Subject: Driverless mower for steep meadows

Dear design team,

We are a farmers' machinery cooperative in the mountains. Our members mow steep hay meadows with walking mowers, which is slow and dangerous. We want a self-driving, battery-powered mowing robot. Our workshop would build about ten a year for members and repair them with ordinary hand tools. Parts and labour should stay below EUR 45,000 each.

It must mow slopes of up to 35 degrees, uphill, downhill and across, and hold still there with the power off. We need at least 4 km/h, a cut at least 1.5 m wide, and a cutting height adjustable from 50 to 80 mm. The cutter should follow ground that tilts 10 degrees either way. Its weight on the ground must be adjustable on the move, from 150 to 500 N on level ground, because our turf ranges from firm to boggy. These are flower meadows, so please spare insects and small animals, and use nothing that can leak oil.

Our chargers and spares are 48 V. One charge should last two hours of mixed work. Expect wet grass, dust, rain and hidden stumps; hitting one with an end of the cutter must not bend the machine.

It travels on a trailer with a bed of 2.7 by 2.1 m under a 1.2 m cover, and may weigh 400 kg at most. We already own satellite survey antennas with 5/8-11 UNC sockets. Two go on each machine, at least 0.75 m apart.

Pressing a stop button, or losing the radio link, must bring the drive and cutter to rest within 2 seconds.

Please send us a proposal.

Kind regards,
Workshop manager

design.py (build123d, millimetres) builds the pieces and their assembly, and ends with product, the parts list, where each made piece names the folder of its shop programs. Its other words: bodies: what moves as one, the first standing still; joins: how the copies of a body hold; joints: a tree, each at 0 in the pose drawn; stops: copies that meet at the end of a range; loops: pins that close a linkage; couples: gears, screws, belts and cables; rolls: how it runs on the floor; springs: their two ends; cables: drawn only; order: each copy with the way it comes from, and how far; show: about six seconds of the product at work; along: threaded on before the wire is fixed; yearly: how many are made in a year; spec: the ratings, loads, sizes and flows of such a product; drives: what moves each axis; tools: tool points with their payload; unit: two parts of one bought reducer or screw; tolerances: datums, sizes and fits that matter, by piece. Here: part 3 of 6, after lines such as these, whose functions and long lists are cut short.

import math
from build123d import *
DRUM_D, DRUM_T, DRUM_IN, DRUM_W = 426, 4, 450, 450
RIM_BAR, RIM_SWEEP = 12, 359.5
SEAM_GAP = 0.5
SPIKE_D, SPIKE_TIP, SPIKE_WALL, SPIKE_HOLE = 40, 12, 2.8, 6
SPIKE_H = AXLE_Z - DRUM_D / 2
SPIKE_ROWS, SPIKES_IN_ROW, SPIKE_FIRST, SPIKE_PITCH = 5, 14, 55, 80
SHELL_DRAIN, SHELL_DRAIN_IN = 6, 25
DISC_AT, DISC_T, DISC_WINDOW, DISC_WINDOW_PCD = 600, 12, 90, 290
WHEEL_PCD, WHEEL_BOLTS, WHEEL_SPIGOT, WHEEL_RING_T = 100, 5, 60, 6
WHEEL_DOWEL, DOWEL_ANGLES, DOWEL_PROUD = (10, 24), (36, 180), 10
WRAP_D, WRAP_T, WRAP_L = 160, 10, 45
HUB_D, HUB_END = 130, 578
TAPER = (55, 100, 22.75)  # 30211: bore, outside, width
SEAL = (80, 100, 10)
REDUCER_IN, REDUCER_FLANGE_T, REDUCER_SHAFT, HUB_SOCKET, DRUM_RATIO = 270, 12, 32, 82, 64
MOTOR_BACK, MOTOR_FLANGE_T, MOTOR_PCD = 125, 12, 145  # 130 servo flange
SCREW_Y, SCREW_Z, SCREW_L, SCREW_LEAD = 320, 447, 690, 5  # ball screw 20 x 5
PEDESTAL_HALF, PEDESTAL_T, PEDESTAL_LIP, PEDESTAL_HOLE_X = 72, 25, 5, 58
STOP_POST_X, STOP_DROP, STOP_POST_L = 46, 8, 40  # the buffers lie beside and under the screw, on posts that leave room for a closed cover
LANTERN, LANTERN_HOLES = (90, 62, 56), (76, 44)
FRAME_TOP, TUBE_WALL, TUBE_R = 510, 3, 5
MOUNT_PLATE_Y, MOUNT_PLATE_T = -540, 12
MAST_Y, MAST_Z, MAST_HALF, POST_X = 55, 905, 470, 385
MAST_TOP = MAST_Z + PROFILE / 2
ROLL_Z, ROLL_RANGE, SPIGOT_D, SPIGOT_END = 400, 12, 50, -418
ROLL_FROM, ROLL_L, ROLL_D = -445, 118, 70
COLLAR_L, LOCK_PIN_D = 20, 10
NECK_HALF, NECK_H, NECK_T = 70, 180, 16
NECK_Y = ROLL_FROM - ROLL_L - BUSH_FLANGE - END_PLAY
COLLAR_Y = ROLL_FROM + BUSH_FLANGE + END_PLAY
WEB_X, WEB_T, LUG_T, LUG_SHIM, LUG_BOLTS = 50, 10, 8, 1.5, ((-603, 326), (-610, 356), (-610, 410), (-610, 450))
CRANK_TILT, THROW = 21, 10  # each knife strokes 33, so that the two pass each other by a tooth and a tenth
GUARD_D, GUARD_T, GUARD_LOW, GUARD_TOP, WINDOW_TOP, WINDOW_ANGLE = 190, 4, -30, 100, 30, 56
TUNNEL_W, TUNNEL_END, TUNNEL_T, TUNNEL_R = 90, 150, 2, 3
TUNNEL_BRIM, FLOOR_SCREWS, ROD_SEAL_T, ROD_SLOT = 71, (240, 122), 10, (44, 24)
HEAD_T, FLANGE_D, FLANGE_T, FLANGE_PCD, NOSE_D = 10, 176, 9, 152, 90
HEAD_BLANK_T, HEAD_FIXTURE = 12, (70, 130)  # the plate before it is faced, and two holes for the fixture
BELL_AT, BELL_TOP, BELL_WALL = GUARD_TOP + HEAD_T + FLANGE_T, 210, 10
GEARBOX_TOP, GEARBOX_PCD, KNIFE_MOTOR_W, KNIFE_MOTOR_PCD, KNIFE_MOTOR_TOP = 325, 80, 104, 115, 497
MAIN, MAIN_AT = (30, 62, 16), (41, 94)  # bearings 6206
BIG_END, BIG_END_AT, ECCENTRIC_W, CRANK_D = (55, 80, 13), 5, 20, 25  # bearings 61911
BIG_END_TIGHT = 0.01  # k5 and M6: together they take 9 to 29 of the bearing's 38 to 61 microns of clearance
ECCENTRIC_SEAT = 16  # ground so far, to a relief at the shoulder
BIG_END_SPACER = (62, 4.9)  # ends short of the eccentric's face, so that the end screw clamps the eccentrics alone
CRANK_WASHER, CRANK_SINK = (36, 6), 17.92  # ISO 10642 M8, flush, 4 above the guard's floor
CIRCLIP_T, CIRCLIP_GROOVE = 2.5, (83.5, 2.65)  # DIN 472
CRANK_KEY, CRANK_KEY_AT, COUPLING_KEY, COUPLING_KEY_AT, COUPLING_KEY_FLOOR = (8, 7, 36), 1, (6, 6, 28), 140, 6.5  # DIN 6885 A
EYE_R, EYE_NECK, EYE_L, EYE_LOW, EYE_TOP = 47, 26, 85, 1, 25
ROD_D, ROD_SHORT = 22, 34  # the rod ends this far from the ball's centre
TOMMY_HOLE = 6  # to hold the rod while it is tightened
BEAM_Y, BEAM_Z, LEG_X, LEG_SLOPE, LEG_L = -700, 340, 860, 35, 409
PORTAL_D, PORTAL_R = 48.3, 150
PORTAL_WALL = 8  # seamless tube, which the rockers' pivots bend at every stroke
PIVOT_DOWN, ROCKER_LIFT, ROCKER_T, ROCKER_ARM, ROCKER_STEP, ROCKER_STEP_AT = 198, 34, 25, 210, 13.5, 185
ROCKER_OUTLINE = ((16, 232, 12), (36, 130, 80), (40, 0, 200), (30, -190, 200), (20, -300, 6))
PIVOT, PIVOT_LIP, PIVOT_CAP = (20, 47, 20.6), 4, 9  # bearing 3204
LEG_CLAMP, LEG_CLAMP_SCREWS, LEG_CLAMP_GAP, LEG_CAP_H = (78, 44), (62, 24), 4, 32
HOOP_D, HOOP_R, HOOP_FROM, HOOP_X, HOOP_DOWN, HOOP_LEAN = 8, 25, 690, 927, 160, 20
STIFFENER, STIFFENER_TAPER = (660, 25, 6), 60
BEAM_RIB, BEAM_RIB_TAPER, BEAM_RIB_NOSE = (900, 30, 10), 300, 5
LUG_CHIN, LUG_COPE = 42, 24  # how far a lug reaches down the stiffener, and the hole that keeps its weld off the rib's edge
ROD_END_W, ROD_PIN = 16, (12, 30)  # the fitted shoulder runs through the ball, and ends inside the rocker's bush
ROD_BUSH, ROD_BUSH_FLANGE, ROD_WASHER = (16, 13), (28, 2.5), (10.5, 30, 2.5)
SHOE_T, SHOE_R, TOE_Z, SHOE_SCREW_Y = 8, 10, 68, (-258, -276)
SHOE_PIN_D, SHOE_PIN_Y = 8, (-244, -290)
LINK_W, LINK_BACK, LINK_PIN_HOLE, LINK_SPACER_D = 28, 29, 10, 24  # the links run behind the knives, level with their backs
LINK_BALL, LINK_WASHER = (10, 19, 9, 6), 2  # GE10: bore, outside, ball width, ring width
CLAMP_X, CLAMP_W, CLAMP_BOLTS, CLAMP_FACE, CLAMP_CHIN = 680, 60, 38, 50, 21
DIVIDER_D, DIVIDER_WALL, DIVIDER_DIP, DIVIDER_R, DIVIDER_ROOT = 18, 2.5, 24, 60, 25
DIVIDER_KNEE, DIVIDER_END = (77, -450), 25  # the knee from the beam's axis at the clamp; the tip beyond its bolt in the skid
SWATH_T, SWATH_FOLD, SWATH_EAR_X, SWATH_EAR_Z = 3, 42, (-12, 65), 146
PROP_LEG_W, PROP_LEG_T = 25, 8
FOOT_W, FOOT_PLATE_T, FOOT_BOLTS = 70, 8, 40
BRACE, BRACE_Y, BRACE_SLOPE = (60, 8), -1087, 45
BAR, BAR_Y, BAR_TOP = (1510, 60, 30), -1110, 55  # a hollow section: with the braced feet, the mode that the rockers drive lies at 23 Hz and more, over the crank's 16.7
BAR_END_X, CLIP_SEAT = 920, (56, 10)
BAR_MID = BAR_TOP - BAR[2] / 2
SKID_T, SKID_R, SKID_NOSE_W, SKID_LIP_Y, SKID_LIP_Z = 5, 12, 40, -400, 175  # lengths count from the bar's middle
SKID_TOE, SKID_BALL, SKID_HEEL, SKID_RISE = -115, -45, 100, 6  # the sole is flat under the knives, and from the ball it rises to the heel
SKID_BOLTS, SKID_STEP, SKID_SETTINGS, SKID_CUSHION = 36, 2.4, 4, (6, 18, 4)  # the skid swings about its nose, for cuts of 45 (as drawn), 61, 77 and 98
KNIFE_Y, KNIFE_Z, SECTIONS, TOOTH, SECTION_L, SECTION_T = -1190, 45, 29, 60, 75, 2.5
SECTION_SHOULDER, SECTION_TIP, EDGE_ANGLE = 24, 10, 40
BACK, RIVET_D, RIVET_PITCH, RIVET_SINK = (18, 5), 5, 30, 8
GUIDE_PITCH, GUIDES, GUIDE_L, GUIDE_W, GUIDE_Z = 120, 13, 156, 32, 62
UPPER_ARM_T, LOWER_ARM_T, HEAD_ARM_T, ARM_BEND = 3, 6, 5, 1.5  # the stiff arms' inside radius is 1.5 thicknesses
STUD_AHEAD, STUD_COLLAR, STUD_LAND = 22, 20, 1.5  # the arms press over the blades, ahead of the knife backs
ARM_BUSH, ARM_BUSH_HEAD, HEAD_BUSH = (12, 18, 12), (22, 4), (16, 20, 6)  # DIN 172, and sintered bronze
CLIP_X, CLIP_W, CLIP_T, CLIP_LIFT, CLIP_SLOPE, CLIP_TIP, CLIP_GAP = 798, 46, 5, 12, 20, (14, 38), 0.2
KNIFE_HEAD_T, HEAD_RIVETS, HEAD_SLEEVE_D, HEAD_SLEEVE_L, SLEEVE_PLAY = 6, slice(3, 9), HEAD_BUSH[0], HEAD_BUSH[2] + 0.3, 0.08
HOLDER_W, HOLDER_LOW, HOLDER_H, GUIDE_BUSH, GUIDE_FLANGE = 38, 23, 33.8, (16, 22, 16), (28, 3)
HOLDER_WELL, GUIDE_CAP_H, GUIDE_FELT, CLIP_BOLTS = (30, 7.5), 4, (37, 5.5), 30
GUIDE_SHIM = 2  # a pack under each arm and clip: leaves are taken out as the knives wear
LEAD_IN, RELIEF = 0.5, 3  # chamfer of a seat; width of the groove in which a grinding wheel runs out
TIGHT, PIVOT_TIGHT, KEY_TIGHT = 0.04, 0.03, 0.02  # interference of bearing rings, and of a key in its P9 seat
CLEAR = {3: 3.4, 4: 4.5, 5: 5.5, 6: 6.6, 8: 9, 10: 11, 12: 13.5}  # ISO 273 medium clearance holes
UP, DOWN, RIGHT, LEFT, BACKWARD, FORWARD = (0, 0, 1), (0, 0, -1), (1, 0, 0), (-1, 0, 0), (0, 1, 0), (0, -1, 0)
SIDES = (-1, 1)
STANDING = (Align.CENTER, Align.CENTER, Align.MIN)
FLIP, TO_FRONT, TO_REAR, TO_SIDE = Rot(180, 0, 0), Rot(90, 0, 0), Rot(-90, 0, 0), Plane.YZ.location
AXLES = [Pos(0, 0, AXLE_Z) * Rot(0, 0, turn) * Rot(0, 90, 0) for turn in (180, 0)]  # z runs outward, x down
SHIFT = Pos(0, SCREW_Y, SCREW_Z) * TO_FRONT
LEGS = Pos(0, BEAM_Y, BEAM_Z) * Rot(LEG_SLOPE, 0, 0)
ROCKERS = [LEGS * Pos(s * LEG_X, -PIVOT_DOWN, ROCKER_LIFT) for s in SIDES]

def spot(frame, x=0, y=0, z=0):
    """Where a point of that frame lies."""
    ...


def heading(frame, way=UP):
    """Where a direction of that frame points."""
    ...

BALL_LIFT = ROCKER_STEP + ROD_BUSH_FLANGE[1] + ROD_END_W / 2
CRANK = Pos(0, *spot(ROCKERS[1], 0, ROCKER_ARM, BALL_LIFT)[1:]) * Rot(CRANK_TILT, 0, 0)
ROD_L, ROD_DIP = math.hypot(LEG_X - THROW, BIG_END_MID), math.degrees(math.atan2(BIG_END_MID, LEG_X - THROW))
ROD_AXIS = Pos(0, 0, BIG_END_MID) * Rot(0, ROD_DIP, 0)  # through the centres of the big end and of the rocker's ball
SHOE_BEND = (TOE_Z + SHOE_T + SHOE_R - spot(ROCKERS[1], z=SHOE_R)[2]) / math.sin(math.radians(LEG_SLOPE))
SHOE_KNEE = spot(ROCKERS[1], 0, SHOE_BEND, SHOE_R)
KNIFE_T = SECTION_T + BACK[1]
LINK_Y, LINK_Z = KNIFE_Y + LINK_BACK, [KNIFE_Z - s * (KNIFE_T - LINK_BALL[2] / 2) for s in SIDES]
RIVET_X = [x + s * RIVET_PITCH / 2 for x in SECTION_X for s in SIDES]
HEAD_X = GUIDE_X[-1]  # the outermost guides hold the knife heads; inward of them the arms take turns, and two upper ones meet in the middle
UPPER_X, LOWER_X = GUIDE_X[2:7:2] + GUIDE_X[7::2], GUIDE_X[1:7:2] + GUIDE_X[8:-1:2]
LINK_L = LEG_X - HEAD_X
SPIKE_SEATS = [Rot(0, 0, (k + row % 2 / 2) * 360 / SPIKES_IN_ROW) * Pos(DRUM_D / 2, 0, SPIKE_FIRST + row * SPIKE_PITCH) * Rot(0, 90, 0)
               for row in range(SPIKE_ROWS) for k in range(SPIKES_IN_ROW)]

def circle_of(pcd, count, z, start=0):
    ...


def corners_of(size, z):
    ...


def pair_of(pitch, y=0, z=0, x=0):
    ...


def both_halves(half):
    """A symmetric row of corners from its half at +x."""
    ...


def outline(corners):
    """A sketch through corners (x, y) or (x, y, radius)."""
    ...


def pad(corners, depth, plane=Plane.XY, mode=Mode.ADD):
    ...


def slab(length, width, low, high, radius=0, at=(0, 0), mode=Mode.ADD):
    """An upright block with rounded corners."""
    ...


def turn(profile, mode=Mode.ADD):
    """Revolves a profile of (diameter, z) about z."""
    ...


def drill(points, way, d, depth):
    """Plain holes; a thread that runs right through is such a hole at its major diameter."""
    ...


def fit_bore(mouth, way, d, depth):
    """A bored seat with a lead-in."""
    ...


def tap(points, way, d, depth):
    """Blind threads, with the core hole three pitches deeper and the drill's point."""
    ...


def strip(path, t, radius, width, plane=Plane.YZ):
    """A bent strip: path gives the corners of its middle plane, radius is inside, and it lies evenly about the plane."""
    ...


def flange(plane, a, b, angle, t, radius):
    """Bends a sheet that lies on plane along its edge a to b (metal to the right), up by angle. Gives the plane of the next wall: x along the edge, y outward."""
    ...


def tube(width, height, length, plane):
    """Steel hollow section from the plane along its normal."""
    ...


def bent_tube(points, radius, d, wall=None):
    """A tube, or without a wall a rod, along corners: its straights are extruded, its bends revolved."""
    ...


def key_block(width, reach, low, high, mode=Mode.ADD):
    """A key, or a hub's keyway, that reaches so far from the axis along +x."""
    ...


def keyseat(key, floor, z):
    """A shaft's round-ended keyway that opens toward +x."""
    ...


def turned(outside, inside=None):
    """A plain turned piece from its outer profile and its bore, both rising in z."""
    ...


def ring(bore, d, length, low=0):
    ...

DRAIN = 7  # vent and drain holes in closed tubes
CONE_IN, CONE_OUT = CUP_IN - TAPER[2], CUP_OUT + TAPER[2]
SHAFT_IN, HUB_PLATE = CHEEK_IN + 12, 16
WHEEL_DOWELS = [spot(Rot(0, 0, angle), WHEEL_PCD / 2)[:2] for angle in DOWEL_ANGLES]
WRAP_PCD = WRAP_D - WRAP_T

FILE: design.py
def make_hub_shaft():  # M55 x 2 at its inner end
    seat, plate, end = TAPER[0], DISC_AT - HUB_PLATE, DISC_AT + 10
    with BuildPart() as shaft:
        turn([(seat - 3, SHAFT_IN), (seat, SHAFT_IN + 1.5), (seat, CONE_IN - 1), (seat - 3, CONE_IN - 1), (seat - 3, CONE_IN + 3), (seat + TIGHT / 2, CONE_IN + 3),
              (seat + TIGHT / 2, CONE_OUT - RELIEF), (seat - 1, CONE_OUT - RELIEF), (seat - 1, CONE_OUT), (70, CONE_OUT), (70, CONE_OUT + 3), (SEAL[0] - 2, CONE_OUT + 3), (SEAL[0], CONE_OUT + 6),
              (SEAL[0], plate - RELIEF), (SEAL[0] - 1, plate - RELIEF), (SEAL[0] - 1, plate),
              (HUB_D - 2, plate), (HUB_D, plate + 1), (HUB_D, DISC_AT), (WHEEL_SPIGOT - 0.2, DISC_AT), (WHEEL_SPIGOT - 0.2, end - 1), (WHEEL_SPIGOT - 2.2, end),
              (40, end), (40, SHAFT_IN + HUB_SOCKET), (REDUCER_SHAFT, SHAFT_IN + HUB_SOCKET), (REDUCER_SHAFT, SHAFT_IN + 1), (REDUCER_SHAFT + 2, SHAFT_IN)])
        key_block(10, REDUCER_SHAFT / 2 + 3.3, SHAFT_IN, SHAFT_IN + HUB_SOCKET, Mode.SUBTRACT)  # DIN 6885, 10 x 8
        drill(circle_of(WHEEL_PCD, WHEEL_BOLTS, DISC_AT), DOWN, 12, HUB_PLATE)
        drill([(x, y, DISC_AT) for x, y in WHEEL_DOWELS], DOWN, WHEEL_DOWEL[0], HUB_PLATE)
    return shaft.part


def rolled_shell(d, t, low, high, seam):
    """Feature: a sheet rolled about z, with the gap for its seam at that angle."""
    gap = math.degrees(SEAM_GAP / (d / 2))
    revolve(Rot(0, 0, seam + gap / 2) * (Plane.XZ * outline([(d / 2 - t, low), (d / 2, low), (d / 2, high), (d / 2 - t, high)])), Axis.Z, 360 - gap)


DRUM_SEAM = 90 / SPIKES_IN_ROW  # midway between two lines of spikes
SHELL_DRAINS = [Rot(0, 0, (k + 0.5) * 360 / SPIKES_IN_ROW) * Pos(DRUM_D / 2, 0, DRUM_W - SHELL_DRAIN_IN) * Rot(0, 90, 0) for k in range(SPIKES_IN_ROW)]


def make_drum_shell():
    with BuildPart() as shell:
        rolled_shell(DRUM_D, DRUM_T, 0, DRUM_W, DRUM_SEAM)
        with Locations(*SPIKE_SEATS):
            Cylinder(SPIKE_HOLE / 2, 3 * DRUM_T, mode=Mode.SUBTRACT)
        with Locations(*SHELL_DRAINS):
            Cylinder(SHELL_DRAIN / 2, 3 * DRUM_T, mode=Mode.SUBTRACT)
    return shell.part


RIM_R = (DRUM_D - RIM_BAR) / 2 - DRUM_T - 0.1


def make_drum_rim():  # a hoop of square bar in the open end
    with BuildPart() as rim:
        with BuildSketch(Plane.XZ):
            with Locations((RIM_R, 0)):
                Rectangle(RIM_BAR, RIM_BAR)
        revolve(axis=Axis.Z, revolution_arc=RIM_SWEEP)
    return rim.part


def make_drum_disc():  # welded at its rim only, where it bends least
    with BuildPart() as disc:
        Cylinder(DRUM_D / 2 - DRUM_T - 0.15, DISC_T, align=STANDING)
        drill([(0, 0, 0)], UP, WHEEL_SPIGOT, DISC_T)
        drill(circle_of(WHEEL_PCD, WHEEL_BOLTS, 0), UP, CLEAR[12], DISC_T)
        drill([(x, y, 0) for x, y in WHEEL_DOWELS], UP, WHEEL_DOWEL[0] + 0.2, DISC_T)
        drill(circle_of(WRAP_PCD, WHEEL_BOLTS, 0), UP, CLEAR[5], DISC_T)
        drill(circle_of(DISC_WINDOW_PCD, WHEEL_BOLTS, 0, 180 / WHEEL_BOLTS), UP, DISC_WINDOW, DISC_T)
    return disc.part


def make_wheel_ring():  # spreads the wheel bolts' force over the aluminium disc, and shuts the dowels in
    with BuildPart() as plate:
        add(ring(WHEEL_SPIGOT + 2, HUB_D, WHEEL_RING_T))
        drill(circle_of(WHEEL_PCD, WHEEL_BOLTS, 0), UP, CLEAR[12], WHEEL_RING_T)
    return plate.part


def make_wrap_guard():  # labyrinth ring over the hub's seal, screwed to the disc
    with BuildPart() as guard:
        add(ring(WRAP_D - 2 * WRAP_T, WRAP_D, WRAP_L))
        tap(circle_of(WRAP_PCD, WHEEL_BOLTS, WRAP_L), DOWN, 5, 15)
    return guard.part


SPIKE_SKIN = [(0, -3), (SPIKE_D + 1.8, -3), (SPIKE_TIP, SPIKE_H, 4), (0, SPIKE_H)]
SPIKE_HOLLOW = [(11, -3), (SPIKE_D + 1.8 - 2 * SPIKE_WALL, -3), (13.2, 36.5), (11.7, 36.5)]
SPIKE_PILOT = [(0, -3), (4.9, -3), (4, SPIKE_H - 3.5), (0, SPIKE_H - 3.5)]


def drum_face():
    """The drum's skin under a spike."""
    with BuildPart() as skin:
        with Locations((0, 0, -DRUM_D / 2)):
            Cylinder(DRUM_D / 2, 200, rotation=(0, 90, 0))
    return skin.part


def make_spike():  # a cored cone whose foot is hollowed to the drum
    skin = drum_face()
    with BuildPart() as spike:
        turn(SPIKE_SKIN)
        turn(SPIKE_HOLLOW, Mode.SUBTRACT)
        turn(SPIKE_PILOT, Mode.SUBTRACT)
        add(skin, mode=Mode.SUBTRACT)
    return spike.part


# ================================================================ Mower head and crank

WEB_FRONT, HEAD_TAIL = math.sqrt((GUARD_D / 2) ** 2 - WEB_X ** 2) + 0.1, 150
SPIGOT_BORE = 30
SPIGOT_L = SPIGOT_END - NECK_Y + NECK_T + 6
LOCK_PIN_Y = COLLAR_Y + COLLAR_L / 2
MAIN_TOP, MAIN_SEAT = MAIN_AT[1] + MAIN[2], MAIN[0] + 0.01  # k5
COUPLING_AT = 122


def make_spigot():  # from its rear end
    d = SPIGOT_D - 0.08
    with BuildPart() as spigot:
        turn([(d - 3, 0), (d, 3), (d, SPIGOT_L - 1), (d - 2, SPIGOT_L), (SPIGOT_BORE, SPIGOT_L), (SPIGOT_BORE, 0)])
        drill([(0, -SPIGOT_D / 2, SPIGOT_END - LOCK_PIN_Y)], BACKWARD, LOCK_PIN_D + 0.1, SPIGOT_D)
    return spigot.part


def make_spigot_collar():
    with BuildPart() as collar:
        turn([(ROLL_D - 1, 0), (ROLL_D, 0.5), (ROLL_D, COLLAR_L - 0.5), (ROLL_D - 1, COLLAR_L), (SPIGOT_D + 1, COLLAR_L), (SPIGOT_D, COLLAR_L - 0.5), (SPIGOT_D, 0.5), (SPIGOT_D + 1, 0)])
        drill([(0, -ROLL_D / 2, COLLAR_L / 2)], BACKWARD, LOCK_PIN_D + 0.1, ROLL_D)
    return collar.part


def make_neck_plate():
    with BuildPart() as plate:
        slab(2 * NECK_HALF, NECK_H + 20, 0, NECK_T, 4)
        drill([(0, 0, 0)], UP, SPIGOT_D + 0.2, NECK_T)
    return plate.part


def make_neck_web():  # x is the machine's y, y its z
    back = NECK_Y - NECK_T
    on_head = [spot(CRANK, 0, y, z)[1:] for y, z in ((HEAD_TAIL - 6, GUARD_TOP), (WEB_FRONT, GUARD_TOP), (WEB_FRONT, GUARD_LOW))]
    with BuildPart() as web:
        pad([(back, ROLL_Z - NECK_H / 2), (back, ROLL_Z + NECK_H / 2), *on_head, (-624, 340), (-613, ROLL_Z - NECK_H / 2, 6)], WEB_T)
        drill([(y, z, 0) for y, z in LUG_BOLTS], UP, 10, WEB_T)
    return web.part


def head_blank():
    with BuildPart() as plate:
        Cylinder(GUARD_D / 2, HEAD_BLANK_T, align=STANDING)
        pad(both_halves([(NECK_HALF, 0), (NECK_HALF, HEAD_TAIL, 10)]), HEAD_BLANK_T)
        drill([(0, 0, 0)], UP, NOSE_D + 0.4, HEAD_BLANK_T)
    return plate.part


def make_head_plate():  # its seat sets the crank's axis, and is faced after welding
    blank = head_blank()
    with BuildPart() as plate:
        add(blank)
        slab(GUARD_D, GUARD_D, HEAD_T, HEAD_BLANK_T, mode=Mode.SUBTRACT)
        drill(circle_of(FLANGE_PCD, 6, 0), UP, 8, HEAD_T)
        drill(pair_of(*HEAD_FIXTURE), UP, CLEAR[6], HEAD_BLANK_T)
    return plate.part


def make_crank_guard():  # with a window for each rod; tunnels and floor shut it
    with BuildPart() as guard:
        rolled_shell(GUARD_D, GUARD_T, GUARD_LOW, GUARD_TOP, 90)
        for s in SIDES:
            pad([(0, 0), *[spot(Rot(0, 0, e * WINDOW_ANGLE / 2), s * GUARD_D)[:2] for e in SIDES]], WINDOW_TOP - GUARD_LOW, Plane.XY.offset(GUARD_LOW), Mode.SUBTRACT)
    return guard.part


def make_rod_tunnel():  # a hat over a rod
    wall, brim = (TUNNEL_W + TUNNEL_T) / 2, GUARD_LOW + TUNNEL_T / 2
    root = math.sqrt((GUARD_D / 2 + 0.1) ** 2 - (TUNNEL_W / 2 - TUNNEL_R - 0.5) ** 2)
    with BuildPart() as tunnel:
        strip(both_halves([(TUNNEL_BRIM, brim), (wall, brim), (wall, WINDOW_TOP + TUNNEL_T / 2)]), TUNNEL_T, TUNNEL_R, TUNNEL_END - root, Plane.YZ.offset((root + TUNNEL_END) / 2))
        drill([(0, 0, WINDOW_TOP)], UP, GUARD_D + 0.2, TUNNEL_T)
        drill(corners_of(FLOOR_SCREWS, GUARD_LOW)[2:], UP, 6.4, TUNNEL_T)  # M5 clinch nuts
    return tunnel.part


def make_guard_floor():
    with BuildPart() as floor:
        slab(2 * TUNNEL_END, 2 * TUNNEL_BRIM, 0, TUNNEL_T, 4)
        Cylinder(GUARD_D / 2 - 1, TUNNEL_T, align=STANDING)
        drill(corners_of(FLOOR_SCREWS, 0), UP, 6.6, TUNNEL_T)
        drill(pair_of(50, 16 - GUARD_D / 2), UP, DRAIN, TUNNEL_T)
    return floor.part


def make_rod_seal():  # keeps the grass out of a tunnel; x is the crank's y, y its z
    with BuildPart() as seal:
        slab(TUNNEL_W, WINDOW_TOP - GUARD_LOW, 0, ROD_SEAL_T, TUNNEL_R)
        with BuildSketch():
            with Locations((0, spot(ROD_AXIS, TUNNEL_END - ROD_SEAL_T / 2)[2])):
                SlotOverall(*ROD_SLOT)
        extrude(amount=ROD_SEAL_T, mode=Mode.SUBTRACT)
    return seal.part


def make_crank_housing():
    low, seat, bore = MAIN_AT[0] - 4, GUARD_TOP + HEAD_T, MAIN[1]
    with BuildPart() as housing:
        turn([(NOSE_D - 2, low), (NOSE_D, low + 1), (NOSE_D, seat), (FLANGE_D, seat), (FLANGE_D, BELL_AT),
              (bore + 2, BELL_AT), (bore, BELL_AT - 1), (bore, MAIN_AT[0]), (bore - 8, MAIN_AT[0]), (bore - 8, low)])
        drill(circle_of(FLANGE_PCD, 6, seat), UP, CLEAR[8], FLANGE_T)
    return housing.part


def make_motor_bell():
    top, roof = BELL_AT + FLANGE_T, BELL_TOP - BELL_WALL
    with BuildPart() as bell:
        turn([(FLANGE_D, BELL_AT), (FLANGE_D, top - 1), (FLANGE_D - 2, top), (124, top, 4), (106, BELL_TOP),
              (60, BELL_TOP), (60, roof), (92, roof), (92, BELL_AT + 5), (98, BELL_AT + 5), (98, BELL_AT)])
        drill(circle_of(FLANGE_PCD, 6, BELL_AT), UP, CLEAR[8], FLANGE_T)
        drill(circle_of(GEARBOX_PCD, 4, roof, 45), UP, CLEAR[6], BELL_WALL)
    return bell.part


def make_centring_ring():  # centres the bell on the housing, and shuts the bearings in
    low, spigot = MAIN_TOP + 0.2, MAIN[1] - 0.04
    return turned([(spigot - 1, low), (spigot, low + 0.5), (spigot, BELL_AT), (97.96, BELL_AT), (97.96, BELL_AT + 4.5), (97, BELL_AT + 5)], [(57, low), (57, BELL_AT + 5)])


def make_crank_shaft():  # M30 x 1.5 above the bearings
    low, d, seat, collar = 1 - ECCENTRIC_W, CRANK_D - 0.02, MAIN[0], ECCENTRIC_W
    with BuildPart() as shaft:
        turn([(0, low), (d - 2, low), (d, low + 1), (d, collar), (38, collar), (38, MAIN_AT[0]), (seat - 1, MAIN_AT[0]), (seat - 1, MAIN_AT[0] + RELIEF), (MAIN_SEAT, MAIN_AT[0] + RELIEF),
              (MAIN_SEAT, MAIN_TOP - 2), (seat - 2.4, MAIN_TOP - 2), (seat - 2.4, MAIN_TOP + 1), (seat, MAIN_TOP + 1), (seat, COUPLING_AT - 1), (seat - 2, COUPLING_AT),
              (19.98, COUPLING_AT), (19.98, 157), (18, 158), (0, 158)])
        tap([(0, 0, low)], UP, 8, 18)
        keyseat(CRANK_KEY, CRANK_D / 2 - 4, CRANK_KEY_AT)
        keyseat(COUPLING_KEY, COUPLING_KEY_FLOOR, COUPLING_KEY_AT)
    return shaft.part


def make_bearing_spacer():
    return ring(MAIN[0] + 0.2, 38, MAIN_AT[1] - MAIN_AT[0] - MAIN[2])


def make_outer_spacer():
    return ring(MAIN[1] - 8, MAIN[1] - 0.1, MAIN_AT[1] - MAIN_AT[0] - MAIN[2])


def make_eccentric():  # keyed square to its throw, so that the second, turned over, is opposed
    seat, shoulder = BIG_END[0] + BIG_END_TIGHT, ECCENTRIC_W - 2
    with BuildPart() as eccentric:
        with Locations((0, THROW, 0)):
            add(turned([(seat - 1, 0), (seat, LEAD_IN), (seat, ECCENTRIC_SEAT), (seat - 1, ECCENTRIC_SEAT), (seat - 1, shoulder), (seat + 7, shoulder), (seat + 7, ECCENTRIC_W)]))
        fit_bore((0, 0, ECCENTRIC_W), DOWN, CRANK_D, ECCENTRIC_W)
        key_block(CRANK_KEY[0], CRANK_D / 2 + 3.3, 0, ECCENTRIC_W, Mode.SUBTRACT)  # DIN 6885, 8 x 7
    return eccentric.part


def make_big_end_spacer():  # pressed on after the bearing; it backs on the other eccentric, and so shuts the inner ring in
    return ring(BIG_END[0] + BIG_END_TIGHT - TIGHT, *BIG_END_SPACER)


def make_crank_washer():
    d, t = CRANK_WASHER
    return turned([(d, 0), (d, t)], [(CLEAR[8], 0), (CLEAR[8], t - (CRANK_SINK - CLEAR[8]) / 2), (CRANK_SINK, t)])


def eye_outline():
    neck = EYE_NECK / 2
    with BuildSketch() as eye:
        Circle(EYE_R)
        Polygon((24, -40), (66, -neck), (EYE_L + 1, -neck), (EYE_L + 1, neck), (66, neck), (24, 40), align=None)
        fillet(eye.vertices().filter_by_position(Axis.X, 20, 67), 20)
    return eye.sketch


def make_rod_eye():  # of steel, so that the ring stays tight when warm; two eyes pass each other lip to lip
    plan = eye_outline()
    with BuildPart() as eye:
        extrude(Pos(0, 0, EYE_LOW) * plan, EYE_TOP - EYE_LOW)
        fit_bore((0, 0, EYE_TOP), DOWN, BIG_END[1] - BIG_END_TIGHT, EYE_TOP - BIG_END_AT)
        drill([(0, 0, BIG_END_AT + BIG_END[2])], UP, *CIRCLIP_GROOVE)
        drill([(0, 0, EYE_LOW)], UP, BIG_END[1] - 6, EYE_TOP)
        drill([spot(ROD_AXIS, EYE_L)], heading(ROD_AXIS, RIGHT), 2 * EYE_NECK, 3)  # the face for the rod
        tap([spot(ROD_AXIS, EYE_L)], heading(ROD_AXIS, LEFT), 12, 26)
    return eye.part


def make_connecting_rod():
    length = ROD_L - EYE_L - ROD_SHORT
    with BuildPart() as rod:
        Cylinder(ROD_D / 2, length, align=STANDING)
        tap([(0, 0, 0)], UP, 12, 26)
        tap([(0, 0, length)], DOWN, 12, 26)
        drill([(0, -ROD_D / 2, length - 50)], BACKWARD, TOMMY_HOLE, ROD_D)
    return rod.part

# ================================================================ Portal and rockers

PORTAL_PATH = [(-LEG_X, -LEG_L, 0), (-LEG_X, 0, 0), (LEG_X, 0, 0), (LEG_X, -LEG_L, 0)]
CLAMP_BOLT_X = [s * CLAMP_X + e * CLAMP_BOLTS / 2 for s in SIDES for e in SIDES]
LEVEL = Rot(-LEG_SLOPE, 0, 0)  # the machine's directions, seen from the legs
SADDLE_LOW, LEG_CAP_TOP = LEG_CLAMP_GAP / 2 - ROCKER_LIFT, -LEG_CLAMP_GAP / 2 - ROCKER_LIFT
PIVOT_TOP = ROCKER_T - PIVOT_LIP
PIVOT_LOW = PIVOT_TOP - PIVOT[2]
DIP = Rot(DIVIDER_DIP, 0, 0)
DIVIDER_BOLT = Vector(LEG_X - CLAMP_X, BAR_Y + SKID_LIP_Y - BEAM_Y, SKID_LIP_Z + DIVIDER_D / 2 - BEAM_Z)
DIVIDER_BEND = Vector(*DIVIDER_KNEE, DIVIDER_BOLT.Z)
DIVIDER_PATH = [spot(DIP, y=-DIVIDER_ROOT), spot(DIP, y=-90), tuple(DIVIDER_BEND), tuple(DIVIDER_BOLT + (DIVIDER_BOLT - DIVIDER_BEND).normalized() * DIVIDER_END)]
ROCKER_POCKETS = [both_halves([(33, 38, 9), (30, 128, 9), (22, 170, 9)]), both_halves([(19, -232, 9), (24, -188, 9), (28, -112, 9)])]
ROCKER_POCKET_DEPTHS = (19, 8)  # the long arm keeps a thick back, as the link under its tip twists it
ROCKER_SLOT, ROCKER_SLOT_Y = (16, 52), -72


def make_portal_tube():
    with BuildPart() as portal:
        bent_tube(PORTAL_PATH, PORTAL_R, PORTAL_D, PORTAL_WALL)
        drill([spot(LEVEL, x, -PORTAL_D / 2) for x in CLAMP_BOLT_X], heading(LEVEL, BACKWARD), CLEAR[8], PORTAL_D)
    return portal.part


def make_portal_lug():  # about the beam's axis; it straddles the rib, and butts on the stiffener
    front, rib_edge = STIFFENER[2] / 2, PORTAL_D / 2 + BEAM_RIB[1]
    with BuildPart() as lug:
        pad([(front, 0), (front, -LUG_CHIN), (112, -28, 10), (112, 126, 10), (72, 126, 10), (64, 48, 10), (10, 26), (10, 0)], LUG_T)
        drill([(0, 0, 0)], UP, PORTAL_D + 0.3, LUG_T)
        slab(rib_edge, BEAM_RIB[2] + 0.3, 0, LUG_T, at=(rib_edge / 2, 0), mode=Mode.SUBTRACT)
        drill([(rib_edge, 0, 0)], UP, LUG_COPE, LUG_T)
        drill([(y - BEAM_Y, z - BEAM_Z, 0) for y, z in LUG_BOLTS], UP, CLEAR[10], LUG_T)
    return lug.part


def make_lug_shim():  # cut from 0.5 to 2.5 thick: the one that fills the gap between the two weldments is slid in
    low, high = LUG_BOLTS[0][1] - 12, LUG_BOLTS[-1][1] + 12
    with BuildPart() as shim:
        slab(30, high - low, 0, LUG_SHIM, 6, (LUG_BOLTS[-1][0] + 3, (low + high) / 2))
        drill([(y, z, 0) for y, z in LUG_BOLTS], UP, CLEAR[10], LUG_SHIM)
    return shim.part


def make_portal_foot():  # lies on the bar's end, and is folded up to close the leg
    mid = BAR_TOP + FOOT_PLATE_T / 2
    _, y, z = spot(LEGS, 0, -LEG_L - FOOT_PLATE_T / 2, 29)
    heel = y + (z - mid) * math.tan(math.radians(LEG_SLOPE))
    with BuildPart() as foot:
        strip([(-BAR[1] / 2, FOOT_PLATE_T / 2), (heel - BAR_Y, FOOT_PLATE_T / 2), (y - BAR_Y, z - BAR_TOP)], FOOT_PLATE_T, 10, FOOT_W)
        drill(pair_of(FOOT_BOLTS), UP, CLEAR[10], FOOT_PLATE_T)
    return foot.part


BRACE_FOOT = Vector(0, BRACE_Y, BAR_TOP + FOOT_PLATE_T)
BRACE_MITRES = (BRACE_SLOPE - 90, BRACE_SLOPE - LEG_SLOPE)
BRACE_L = (Vector(spot(LEGS, y=-LEG_L - FOOT_PLATE_T)) - BRACE_FOOT).dot(Vector(heading(LEGS, BACKWARD))) / math.cos(math.radians(BRACE_MITRES[1]))


def make_foot_brace():  # closes the foot's fold to a triangle, and leads the leg's load straight to the bar
    width, t = BRACE
    start, end = (t / 2 * math.tan(math.radians(mitre)) for mitre in BRACE_MITRES)
    with BuildPart() as brace:
        pad([(-start, -t / 2), (BRACE_L - end, -t / 2), (BRACE_L + end, t / 2), (start, t / 2)], width, Plane.YZ.offset(-width / 2))
    return brace.part


HOOP_OFF = (PORTAL_D + HOOP_D) / 2
HOOP_PATH = [spot(Rot(HOOP_LEAN, 0, 0), x, HOOP_OFF) for x in (HOOP_FROM, HOOP_X)] + [(x, -HOOP_DOWN, -HOOP_OFF) for x in (HOOP_X, LEG_X - 10)]


def make_right_hoop():  # fends posts and trunks off the rocker's upper end
    with BuildPart() as hoop:
        bent_tube(HOOP_PATH, HOOP_R, HOOP_D)
    return hoop.part


def make_left_hoop():
    with BuildPart() as hoop:
        add(make_right_hoop().mirror(Plane.YZ))
    return hoop.part


def make_beam_stiffener():  # on edge under the beam's middle; its upper edge on y = 0
    length, deep, t = STIFFENER
    with BuildPart() as web:
        pad(both_halves([(length / 2 - STIFFENER_TAPER, -deep, 20), (length / 2, -t), (length / 2, 0)]), t, Plane.XY.offset(-t / 2))
    return web.part


def make_beam_rib():  # level behind the beam, which the rockers bend fore and aft at every stroke; its front edge on y = 0
    length, deep, t = BEAM_RIB
    with BuildPart() as rib:
        pad(both_halves([(length / 2, 0), (length / 2, BEAM_RIB_NOSE), (length / 2 - BEAM_RIB_TAPER, deep, 200)]), t, Plane.XY.offset(-t / 2))
    return rib.part


def pivot_pin():
    """Feature: the bearing's seat, which ends in M12."""
    turn([(0, -2), (27, -2), (27, PIVOT_LOW), (PIVOT[0], PIVOT_LOW), (PIVOT[0], PIVOT_TOP - 1.2),
          (PIVOT[0] - 1.2, PIVOT_TOP - 0.6), (9.4, PIVOT_TOP - 0.6), (9.4, PIVOT_TOP + 3.4), (12, PIVOT_TOP + 3.4), (12, 44.8), (9.6, 46), (0, 46)])


def make_rocker_pivot():  # a saddle clamped on the leg, which thus has no hole or weld where it bends most; z = 0 is the rocker's underside
    with BuildPart() as pivot:
        slab(*LEG_CLAMP, SADDLE_LOW, -2, 8)
        pivot_pin()
        drill([(0, -LEG_CLAMP[1] / 2, -ROCKER_LIFT)], BACKWARD, PORTAL_D, LEG_CLAMP[1])
        tap(corners_of(LEG_CLAMP_SCREWS, SADDLE_LOW), UP, 8, 18)
    return pivot.part


def leg_cap_outline():
    with BuildSketch() as side:
        add(outline(both_halves([(LEG_CLAMP[0] / 2, LEG_CAP_TOP - LEG_CAP_H, 1), (LEG_CLAMP[0] / 2, LEG_CAP_TOP, 1)])))
        with Locations((0, -ROCKER_LIFT)):
            Circle(PORTAL_D / 2, mode=Mode.SUBTRACT)
        fillet(side.vertices().sort_by_distance((0, LEG_CAP_TOP, 0))[:2], 0.6)
    return side.sketch


def make_leg_cap():  # the saddle's other half
    side = leg_cap_outline()
    with BuildPart() as cap:
        extrude(Plane.XZ * side, LEG_CLAMP[1] / 2, both=True)
        drill(corners_of(LEG_CLAMP_SCREWS, LEG_CAP_TOP), DOWN, CLEAR[8], LEG_CAP_H)
    return cap.part


def make_pivot_cap():  # clamps the inner ring, roofs the bearing, and keeps the rocker on it
    return turned([(27, 0), (27, PIVOT_LIP + 1), (56, PIVOT_LIP + 1), (56, PIVOT_CAP - 1), (54, PIVOT_CAP)], [(12.5, 0), (12.5, PIVOT_CAP)])


def make_rocker():
    with BuildPart() as rocker:
        pad(both_halves(ROCKER_OUTLINE), ROCKER_T)
        slab(80, 60, ROCKER_STEP, ROCKER_T, at=(0, ROCKER_STEP_AT + 30), mode=Mode.SUBTRACT)
        for pocket, depth in zip(ROCKER_POCKETS, ROCKER_POCKET_DEPTHS):
            pad(pocket, depth, mode=Mode.SUBTRACT)
        slab(*ROCKER_SLOT, 0, ROCKER_T, 7, (0, ROCKER_SLOT_Y), Mode.SUBTRACT)
        fit_bore((0, 0, 0), UP, PIVOT[1] - PIVOT_TIGHT, PIVOT_TOP)
        drill([(0, 0, 0)], UP, PIVOT[1] - 6, ROCKER_T)
        drill([(0, ROCKER_ARM, 0)], UP, ROD_BUSH[0], ROCKER_STEP)
        drill([(0, y, 0) for y in SHOE_SCREW_Y], UP, CLEAR[8], ROCKER_T)
        drill([(0, y, 0) for y in SHOE_PIN_Y], UP, SHOE_PIN_D, ROCKER_T)
    return rocker.part


def make_rod_bush():  # lines the rocker's eye; the rod end's ball is clamped on its flange, which seats on z = 0
    (d, length), (wide, high), bore = ROD_BUSH, ROD_BUSH_FLANGE, ROD_PIN[0]
    return turned([(d - 1, -length), (d + TIGHT, 1 - length), (d + TIGHT, 0), (wide, 0), (wide, high)], [(bore, -length), (bore, high - 0.3), (bore + 0.6, high)])


def make_rocker_shoe():  # under the rocker's tip, folded level
    reach, sheet = SHOE_KNEE[1] - LINK_Y, Plane.XY.offset(-SHOE_T)
    with BuildPart() as shoe:
        pad(both_halves([(20, SHOE_BEND), (20, SHOE_PIN_Y[0] + 10, 5)]), SHOE_T, sheet)
        toe = flange(sheet, (20, SHOE_BEND), (-20, SHOE_BEND), LEG_SLOPE, SHOE_T, SHOE_R)
        pad([(0, 0), (40, 0), (35, reach + 15, 10), (5, reach + 15, 10)], SHOE_T, toe)
        drill([(0, y, 0) for y in SHOE_SCREW_Y], DOWN, 8, SHOE_T)
        drill([(0, y, 0) for y in SHOE_PIN_Y], DOWN, SHOE_PIN_D, SHOE_T)
        drill([toe.from_local_coords((20, reach))], toe.z_dir, LINK_PIN_HOLE, SHOE_T)
    return shoe.part


def make_knife_link():
    with BuildPart() as link:
        with BuildSketch():
            SlotCenterToCenter(LINK_L, LINK_W)
        extrude(amount=LINK_BALL[3])
        drill(pair_of(LINK_L), UP, LINK_BALL[1] - TIGHT, LINK_BALL[3])
    return link.part


def link_spacer(k):
    """Reaches from a toe down to the left (0) or right (1) link."""
    length = TOE_Z - LINK_Z[k] - LINK_BALL[2] / 2
    return turned([(LINK_SPACER_D - 4, 0), (LINK_SPACER_D, 2), (LINK_SPACER_D, length)], [(LINK_PIN_HOLE, 0), (LINK_PIN_HOLE, length)])


def make_short_link_spacer():
    return link_spacer(0)


def make_long_link_spacer():
    return link_spacer(1)


def clamp_outline():
    """Seen along the beam: a saddle on the tube, an upright face for the bolts and a dipped one for the rod."""
    knee = CLAMP_FACE * math.tan(math.radians(DIVIDER_DIP / 2))
    with BuildSketch() as side:
        add(outline([(-10, 14), (-CLAMP_FACE, 14, 4), (-CLAMP_FACE, -knee), (*spot(DIP, 0, -CLAMP_FACE, -CLAMP_CHIN)[1:], 3), spot(DIP, 0, -10, -CLAMP_CHIN)[1:]]))
        Circle(PORTAL_D / 2, mode=Mode.SUBTRACT)
        fillet(side.vertices().sort_by_distance((0, 0, 0))[:2], 0.6)
    return side.sketch


def make_divider_clamp():
    side = clamp_outline()
    with BuildPart() as clamp:
        extrude(Plane.YZ * side, CLAMP_W / 2, both=True)
        drill(pair_of(CLAMP_BOLTS, -CLAMP_FACE), BACKWARD, CLEAR[8], CLAMP_FACE)
        drill([spot(DIP, y=-CLAMP_FACE)], heading(DIP, BACKWARD), DIVIDER_D + 0.1, CLAMP_FACE)
        drill([spot(DIP, 0, -39, -CLAMP_CHIN)], heading(DIP), 8, CLAMP_CHIN - 4)
    return clamp.part


def make_right_divider_rod():
    with BuildPart() as rod:
        bent_tube(DIVIDER_PATH, DIVIDER_R, DIVIDER_D, DIVIDER_WALL)
        drill([DIVIDER_BOLT + Vector(UP) * DIVIDER_D], DOWN, CLEAR[6], 2 * DIVIDER_D)
    return rod.part


def make_left_divider_rod():
    with BuildPart() as rod:
        add(make_right_divider_rod().mirror(Plane.YZ))
    return rod.part


def make_right_swath_plate():  # behind the clamp: two ears above the beam, and an apron folded forward under it
    inner, fold, wide = -28, -40, 150
    with BuildPart() as plate:
        pad([(inner, fold), (inner + wide, fold), (inner + wide, 0, 10), (76, 36, 10), (76, 158, 5), (54, 158, 5), (46, 120, 6), (6, 120, 6), (-2, 158, 5), (inner + 6, 158, 5)], SWATH_T)
        apron = flange(Plane.XY, (inner + wide, fold), (inner, fold), SWATH_FOLD, SWATH_T, 4)
        pad([(0, 0), (wide, 0), (wide, 130, 25), (-22, 130, 12), (-22, 50, 20)], SWATH_T, apron)
        drill(pair_of(CLAMP_BOLTS) + [(x, SWATH_EAR_Z, 0) for x in SWATH_EAR_X], UP, CLEAR[8], SWATH_T)
        drill([apron.from_local_coords(p) for p in ((104, 40), (104, 96), (48, 96))], apron.z_dir, CLEAR[8], SWATH_T)  # for a swath board
    return plate.part


def make_left_swath_plate():
    with BuildPart() as plate:
        add(make_right_swath_plate().mirror(Plane.YZ))
    return plate.part


def make_prop_leg():  # carried upright; turned end down on the same two bolts, it reaches the floor and holds the uncoupled mower
    edge, half_pitch = PROP_LEG_W / 2, CLAMP_BOLTS / 2
    with BuildPart() as leg:
        pad([(-half_pitch - edge, -edge, 5), (half_pitch + edge, -edge, 5), (half_pitch + edge, BEAM_Z, 5), (half_pitch - edge, BEAM_Z, 5),
             (half_pitch - edge, edge, 8), (-half_pitch - edge, edge, 5)], PROP_LEG_T, Plane.XY.offset(-PROP_LEG_T / 2))
        drill(pair_of(CLAMP_BOLTS, z=-PROP_LEG_T / 2), UP, CLEAR[8], PROP_LEG_T)
    return leg.part


# ================================================================ Cutter bar

STUD_Y = KNIFE_Y - STUD_AHEAD
GUIDE_Y, HEAD_GUIDE_Y = STUD_Y + GUIDE_L, LINK_Y + GUIDE_L
CLIP_BOLT_Y = [BAR_Y + s * CLIP_BOLTS / 2 for s in SIDES]
FOOT_BOLT_X = [s * LEG_X + e * FOOT_BOLTS / 2 for s in SIDES for e in SIDES]
SECTION_HALF = [(TOOTH / 2 - 0.1, BACK[0] / 2), (TOOTH / 2 - 0.1, BACK[0] / 2 - SECTION_SHOULDER), (SECTION_TIP / 2, BACK[0] / 2 - SECTION_L)]


def make_bar_back():  # straightened once its ends and holders are welded on
    with BuildPart() as bar:
        tube(*BAR[1:], BAR[0], Plane.YZ.offset(-BAR[0] / 2))
        drill(pair_of(7 * GUIDE_PITCH, z=-BAR[2] / 2), UP, DRAIN, TUBE_WALL)
    return bar.part


def make_bar_end():  # solid, for a foot, a skid and a knife's clip; x is the machine's
    with BuildPart() as end:
        slab(BAR_END_X - BAR[0] / 2, BAR[1], -BAR[2] / 2, BAR[2] / 2, at=((BAR_END_X + BAR[0] / 2) / 2, 0))
        slab(CLIP_SEAT[0], BAR[1], -BAR[2] / 2, CLIP_SEAT[1] - BAR[2] / 2, at=(CLIP_X, 0), mode=Mode.SUBTRACT)
        drill([(CLIP_X, y - BAR_Y, BAR[2] / 2) for y in CLIP_BOLT_Y], DOWN, 8, BAR[2])
        drill(pair_of(FOOT_BOLTS, 0, BAR[2] / 2, LEG_X), DOWN, 10, BAR[2])
        tap([(BAR_END_X, s * SKID_BOLTS / 2, 0) for s in SIDES], LEFT, 10, 18)
    return end.part


def make_right_skid():  # a runner under the bar's end, whose nose rises to the divider rod; the rows of holes in its cheek set the height of cut
    lip, sole, root = SKID_LIP_Z - SKID_CUSHION[2] - SKID_T / 2, SKID_T / 2, BAR_END_X - LEG_X - SKID_R
    rise, near, far, high = Pos(0, SKID_BALL, sole) * Rot(SKID_RISE, 0, 0), 10, SKID_HEEL - 12, 86
    settings = [Pos(0, SKID_LIP_Y, SKID_LIP_Z) * Rot(k * SKID_STEP, 0, 0) * Pos(0, -SKID_LIP_Y, -SKID_LIP_Z) for k in range(SKID_SETTINGS)]
    with BuildPart() as skid:
        strip([(SKID_LIP_Y - 15, lip), (SKID_LIP_Y + 20, lip), (-330, 112), (SKID_TOE, sole), (SKID_BALL, sole), spot(rise, y=SKID_HEEL)[1:], spot(rise, 0, SKID_HEEL + 42, 20)[1:]], SKID_T, SKID_R, FOOT_W)
        for s in SIDES:
            pad([(s * FOOT_W / 2, SKID_TOE + 30), (s * SKID_NOSE_W / 2, SKID_TOE + 10), (s * SKID_NOSE_W / 2, SKID_LIP_Y - 15), (s * FOOT_W / 2, SKID_LIP_Y - 15)], SKID_LIP_Z, mode=Mode.SUBTRACT)
        sheet = Plane(rise).offset(-sole)
        pad([(FOOT_W / 2, near - 6), (root, near), (root, far), (FOOT_W / 2, far + 6)], SKID_T, sheet)
        pad([(0, 0), (far - near, 0), (far - near - 16, high, 12), (-20, high, 12)], SKID_T, flange(sheet, (root, far), (root, near), 90, SKID_T, SKID_R))
        drill([spot(setting, root + SKID_R, s * SKID_BOLTS / 2, BAR_MID) for setting in settings for s in SIDES], RIGHT, CLEAR[10], SKID_T)
        drill([(0, SKID_LIP_Y, lip + sole)], DOWN, 7, SKID_T)
    return skid.part


def make_left_skid():
    with BuildPart() as skid:
        add(make_right_skid().mirror(Plane.YZ))
    return skid.part


def make_knife_section():  # its shearing face on z = 0
    with BuildPart() as section:
        pad(both_halves(SECTION_HALF), SECTION_T)
        for s in SIDES:
            heel, tip = (Vector(s * x, y) for x, y in SECTION_HALF[1:])
            along = (tip - heel).normalized()
            across = Plane(origin=heel - along * 20, x_dir=Vector(along.Y, -along.X) * s, z_dir=along * -s)
            run = 2 * SECTION_T / math.tan(math.radians(EDGE_ANGLE))
            extrude(across * outline([(0, 0), (run, 2 * SECTION_T), (0, 2 * SECTION_T)]), 100, dir=along, mode=Mode.SUBTRACT)
        with Locations(*[Pos(p) * FLIP for p in pair_of(RIVET_PITCH)]):
            CounterSinkHole((RIVET_D + 0.1) / 2, RIVET_SINK / 2, counter_sink_angle=90)
    return section.part


def make_guide_section():  # with a third rivet, for a stud
    plain = make_knife_section()
    with BuildPart() as section:
        add(plain)
        with Locations(Pos(0, -STUD_AHEAD, 0) * FLIP):
            CounterSinkHole((RIVET_D + 0.1) / 2, RIVET_SINK / 2, counter_sink_angle=90)
    return section.part


def make_knife_back():
    with BuildPart() as back:
        Box(SECTIONS * TOOTH, *BACK)
        drill([(x, 0, BACK[1] / 2) for x in RIVET_X], DOWN, RIVET_D + 0.1, BACK[1])
    return back.part


def make_knife_stud():  # riveted on a section; a short land and a cone, so that the arm's bush lifts off it without wedging
    land = ARM_BUSH[0] - 0.15
    with BuildPart() as stud:
        add(turned([(STUD_COLLAR, 0), (STUD_COLLAR, BACK[1]), (land, BACK[1]), (land, BACK[1] + STUD_LAND), (9.6, BACK[1] + KNIFE_HEAD_T)]))
        drill([(0, 0, 0)], UP, RIVET_D + 0.1, BACK[1] + KNIFE_HEAD_T)
    return stud.part


def make_knife_head():  # riveted on the knife back, with an ear for the link
    edge, ear = BACK[0] / 2, LINK_BACK + LINK_W / 2
    with BuildPart() as head:
        pad([(-TOOTH, -edge, 3), (2 * TOOTH, -edge, 3), (2 * TOOTH, edge, 3), (45, 20, 30), (16, ear, 14), (-16, ear, 14), (-TOOTH, edge, 3)], KNIFE_HEAD_T)
        drill([(x + HEAD_X, 0, 0) for x in RIVET_X[HEAD_RIVETS]], UP, RIVET_D + 0.1, KNIFE_HEAD_T)
        drill([(0, LINK_BACK, 0)], UP, LINK_PIN_HOLE, KNIFE_HEAD_T)
    return head.part


def make_head_sleeve():  # clamped on the head's bolt; the head's guide arm swings on it
    return ring(LINK_PIN_HOLE, HEAD_SLEEVE_D - SLEEVE_PLAY, HEAD_SLEEVE_L)


def holder_outline(pivot_y):
    return both_halves([(HOLDER_W / 2, BAR_Y + BAR[1] / 2 - pivot_y, 1), (HOLDER_W / 2, HOLDER_W / 2, 16)])


def holder(pivot_y):
    """A boss welded behind the bar back, and reamed afterwards; the pin's head lies in a capped well, out of the soil."""
    with BuildPart() as block:
        pad(holder_outline(pivot_y), HOLDER_H)
        drill([(0, 0, 0)], UP, GUIDE_BUSH[1], HOLDER_H)
        fit_bore((0, 0, 0), UP, *HOLDER_WELL)
    return block.part


def make_guide_holder():
    return holder(GUIDE_Y)


def make_head_holder():
    return holder(HEAD_GUIDE_Y)


PIN_D, PIN_LOW = GUIDE_BUSH[0] - 0.05, HOLDER_LOW + HOLDER_WELL[1] - GUIDE_FLANGE[1] - GUIDE_Z + GUIDE_SHIM


def make_guide_pin():  # hard-skinned and ground; shims and arm are screwed to its top, at z = 0
    with BuildPart() as pin:
        turn([(0, PIN_LOW - 3), (23, PIN_LOW - 3), (24, PIN_LOW - 2.5), (24, PIN_LOW), (PIN_D - 1, PIN_LOW), (PIN_D - 1, PIN_LOW + RELIEF), (PIN_D, PIN_LOW + RELIEF), (PIN_D, -1), (PIN_D - 1, 0), (0, 0)])
        tap([(0, 0, 0)], DOWN, 8, 20)
    return pin.part


def make_guide_cap():  # a rubber-covered cup
    d = HOLDER_WELL[0]
    return turned([(d + 0.2, 0), (d + 0.2, GUIDE_CAP_H)], [(0, 0), (0, 1), (d - 4, 1), (d - 4, GUIDE_CAP_H)])


def guide_arm(path, t, radius, eye=ARM_BUSH[1]):
    """An arm from its pivot at the origin to the stud of a knife; path gives the folds between."""
    tip = path[-1][1]
    with BuildPart() as arm:
        strip([(16, t / 2), *path, (-GUIDE_L - 16, tip)], t, radius, GUIDE_W)
        ends = arm.edges().filter_by(Axis.Z).group_by(Axis.Y)
        fillet(ends[0] + ends[-1], 13)
        drill([(0, 0, 0)], UP, 8.4, t)
        drill([(0, -GUIDE_L, tip - t / 2)], UP, eye, t)
    return arm.part


def make_upper_guide_arm():  # a leaf spring that presses the knives together with about 150 N; drawn as fitted, bent so that its free tip stands 11 lower
    tip = KNIFE_Z + KNIFE_T + ARM_BUSH_HEAD[1] + UPPER_ARM_T / 2 - GUIDE_Z
    return guide_arm([(-76, UPPER_ARM_T / 2), (-108, tip)], UPPER_ARM_T, 16)


def make_lower_guide_arm():  # goes over the bar back and under the lower knife
    tip = KNIFE_Z - KNIFE_T - ARM_BUSH_HEAD[1] - LOWER_ARM_T / 2 - GUIDE_Z
    return guide_arm([(-101, LOWER_ARM_T / 2), (-101, tip)], LOWER_ARM_T, ARM_BEND * LOWER_ARM_T)


def make_upper_head_arm():  # holds the upper knife's head both ways, and lightly down on the lower knife
    tip = KNIFE_Z + KNIFE_T + KNIFE_HEAD_T + HEAD_BUSH[2] - HEAD_ARM_T / 2 - GUIDE_Z
    return guide_arm([(-76, HEAD_ARM_T / 2), (-108, tip)], HEAD_ARM_T, ARM_BEND * HEAD_ARM_T, HEAD_BUSH[1])


def make_lower_head_arm():  # flat; the lower knife's head hangs on it
    return guide_arm([(-GUIDE_L, HEAD_ARM_T / 2)], HEAD_ARM_T, ARM_BEND * HEAD_ARM_T, HEAD_BUSH[1])


CLIP_HOLES = [(0, y - KNIFE_Y, CLIP_LIFT) for y in CLIP_BOLT_Y]


def make_knife_clip():  # from the bar over the knife back to the last section, so that a knife's undriven end stays in shear
    radius, half, (inner, outer), fold = 2 * CLIP_T, CLIP_W / 2, CLIP_TIP, -6
    tail, sheet, slope = BAR_Y + BAR[1] / 2 - KNIFE_Y, Plane.XY.offset(CLIP_LIFT), math.radians(CLIP_SLOPE)
    reach = (CLIP_LIFT - SECTION_T - CLIP_GAP - radius * (1 - math.cos(slope))) / math.sin(slope)
    with BuildPart() as clip:
        pad([(-half, tail, 5), (-half, 50, 10), (inner, 2), (inner, fold), (outer, fold), (outer, 16, 10), (half, 36, 10), (half, tail, 5)], CLIP_T, sheet)
        pad([(0, 0), (outer - inner, 0), (outer - inner, reach, 3), (0, reach, 3)], CLIP_T, flange(sheet, (outer, fold), (inner, fold), -CLIP_SLOPE, CLIP_T, radius))
        drill(CLIP_HOLES, UP, CLEAR[8], CLIP_T)
    return clip.part


# ================================================================ Where each copy stands; left before right

def points(places, turn=Location(), frame=Location()):
    return [frame * Pos(*p) * turn for p in places]


def on(frames, *places):
    return [frame * place for frame in frames for place in places]


def sideways(x, places):
    """On both sides at that distance from the middle, z pointing outward."""
    return [Pos(s * x, y, z) * Rot(0, 90 * s, 0) for s in SIDES for y, z in places]


def side_plates(x, t, y=0, z=0):
    return [Pos(-x - t, y, z) * TO_SIDE, Pos(x, y, z) * TO_SIDE]


MOUNT = Pos(0, MOUNT_PLATE_Y, ROLL_Z) * TO_FRONT
PEDESTALS = [SHIFT * Pos(0, 0, PEDESTAL_LIP) * Rot(0, 180, 0), SHIFT * Pos(0, 0, SCREW_L + PEDESTAL_T) * Rot(0, 180, 0)]
PEDESTAL_Y = [spot(frame, z=PEDESTAL_T / 2)[1] for frame in PEDESTALS]
LANTERN_AT = PEDESTAL_LIP - PEDESTAL_T - LANTERN[2]
STOP_POSTS = on([SHIFT], *points(pair_of(2 * STOP_POST_X, -STOP_DROP, PEDESTAL_LIP)), *points(pair_of(2 * STOP_POST_X, -STOP_DROP, SCREW_L), FLIP))
BRAKES = on(AXLES, Pos(0, 0, MOTOR_BACK) * FLIP)
BRAKE_CASES = [brake * Rot(0, 0, -s * 90) for brake, s in zip(BRAKES, SIDES)]
DRUMS = on(AXLES, Pos(0, 0, DRUM_IN))
CLAMPS = [Pos(s * CLAMP_X, BEAM_Y, BEAM_Z) for s in SIDES]
BALLS = on(ROCKERS, Pos(0, ROCKER_ARM, BALL_LIFT))
LINK_BALLS = [Pos(s * x, LINK_Y, z) for s, z in zip(SIDES, LINK_Z) for x in (LEG_X, HEAD_X)]  # left toe and head, right toe and head
OVER_BALLS, UNDER_BALLS = on(LINK_BALLS, Pos(0, 0, LINK_BALL[2] / 2)), on(LINK_BALLS, Pos(0, 0, -LINK_BALL[2] / 2) * FLIP)
SLEEVES = [OVER_BALLS[1] * Pos(0, 0, KNIFE_HEAD_T), Pos(HEAD_X, LINK_Y, GUIDE_Z)]
GUIDE_PIVOTS = [Pos(x, HEAD_GUIDE_Y if abs(x) == HEAD_X else GUIDE_Y, GUIDE_Z) for x in (*UPPER_X, *LOWER_X, -HEAD_X, HEAD_X)]
UPPER_PIVOTS, LOWER_PIVOTS, HEAD_PIVOTS = GUIDE_PIVOTS[:len(UPPER_X)], GUIDE_PIVOTS[len(UPPER_X):-2], GUIDE_PIVOTS[-2:]
MAST = Pos(0, MAST_Y, MAST_TOP)
KNIVES = [Pos(0, KNIFE_Y, KNIFE_Z), Pos(0, KNIFE_Y, KNIFE_Z) * Rot(0, 180, 0)]  # upper, lower
STUD_X = [UPPER_X, [-x for x in LOWER_X]]  # along each knife
GUIDE_SECTIONS = [knife * Pos(x, 0, 0) for knife, row in zip(KNIVES, STUD_X) for x in row]
CLIPS = on(KNIVES, Pos(CLIP_X, 0, 0))
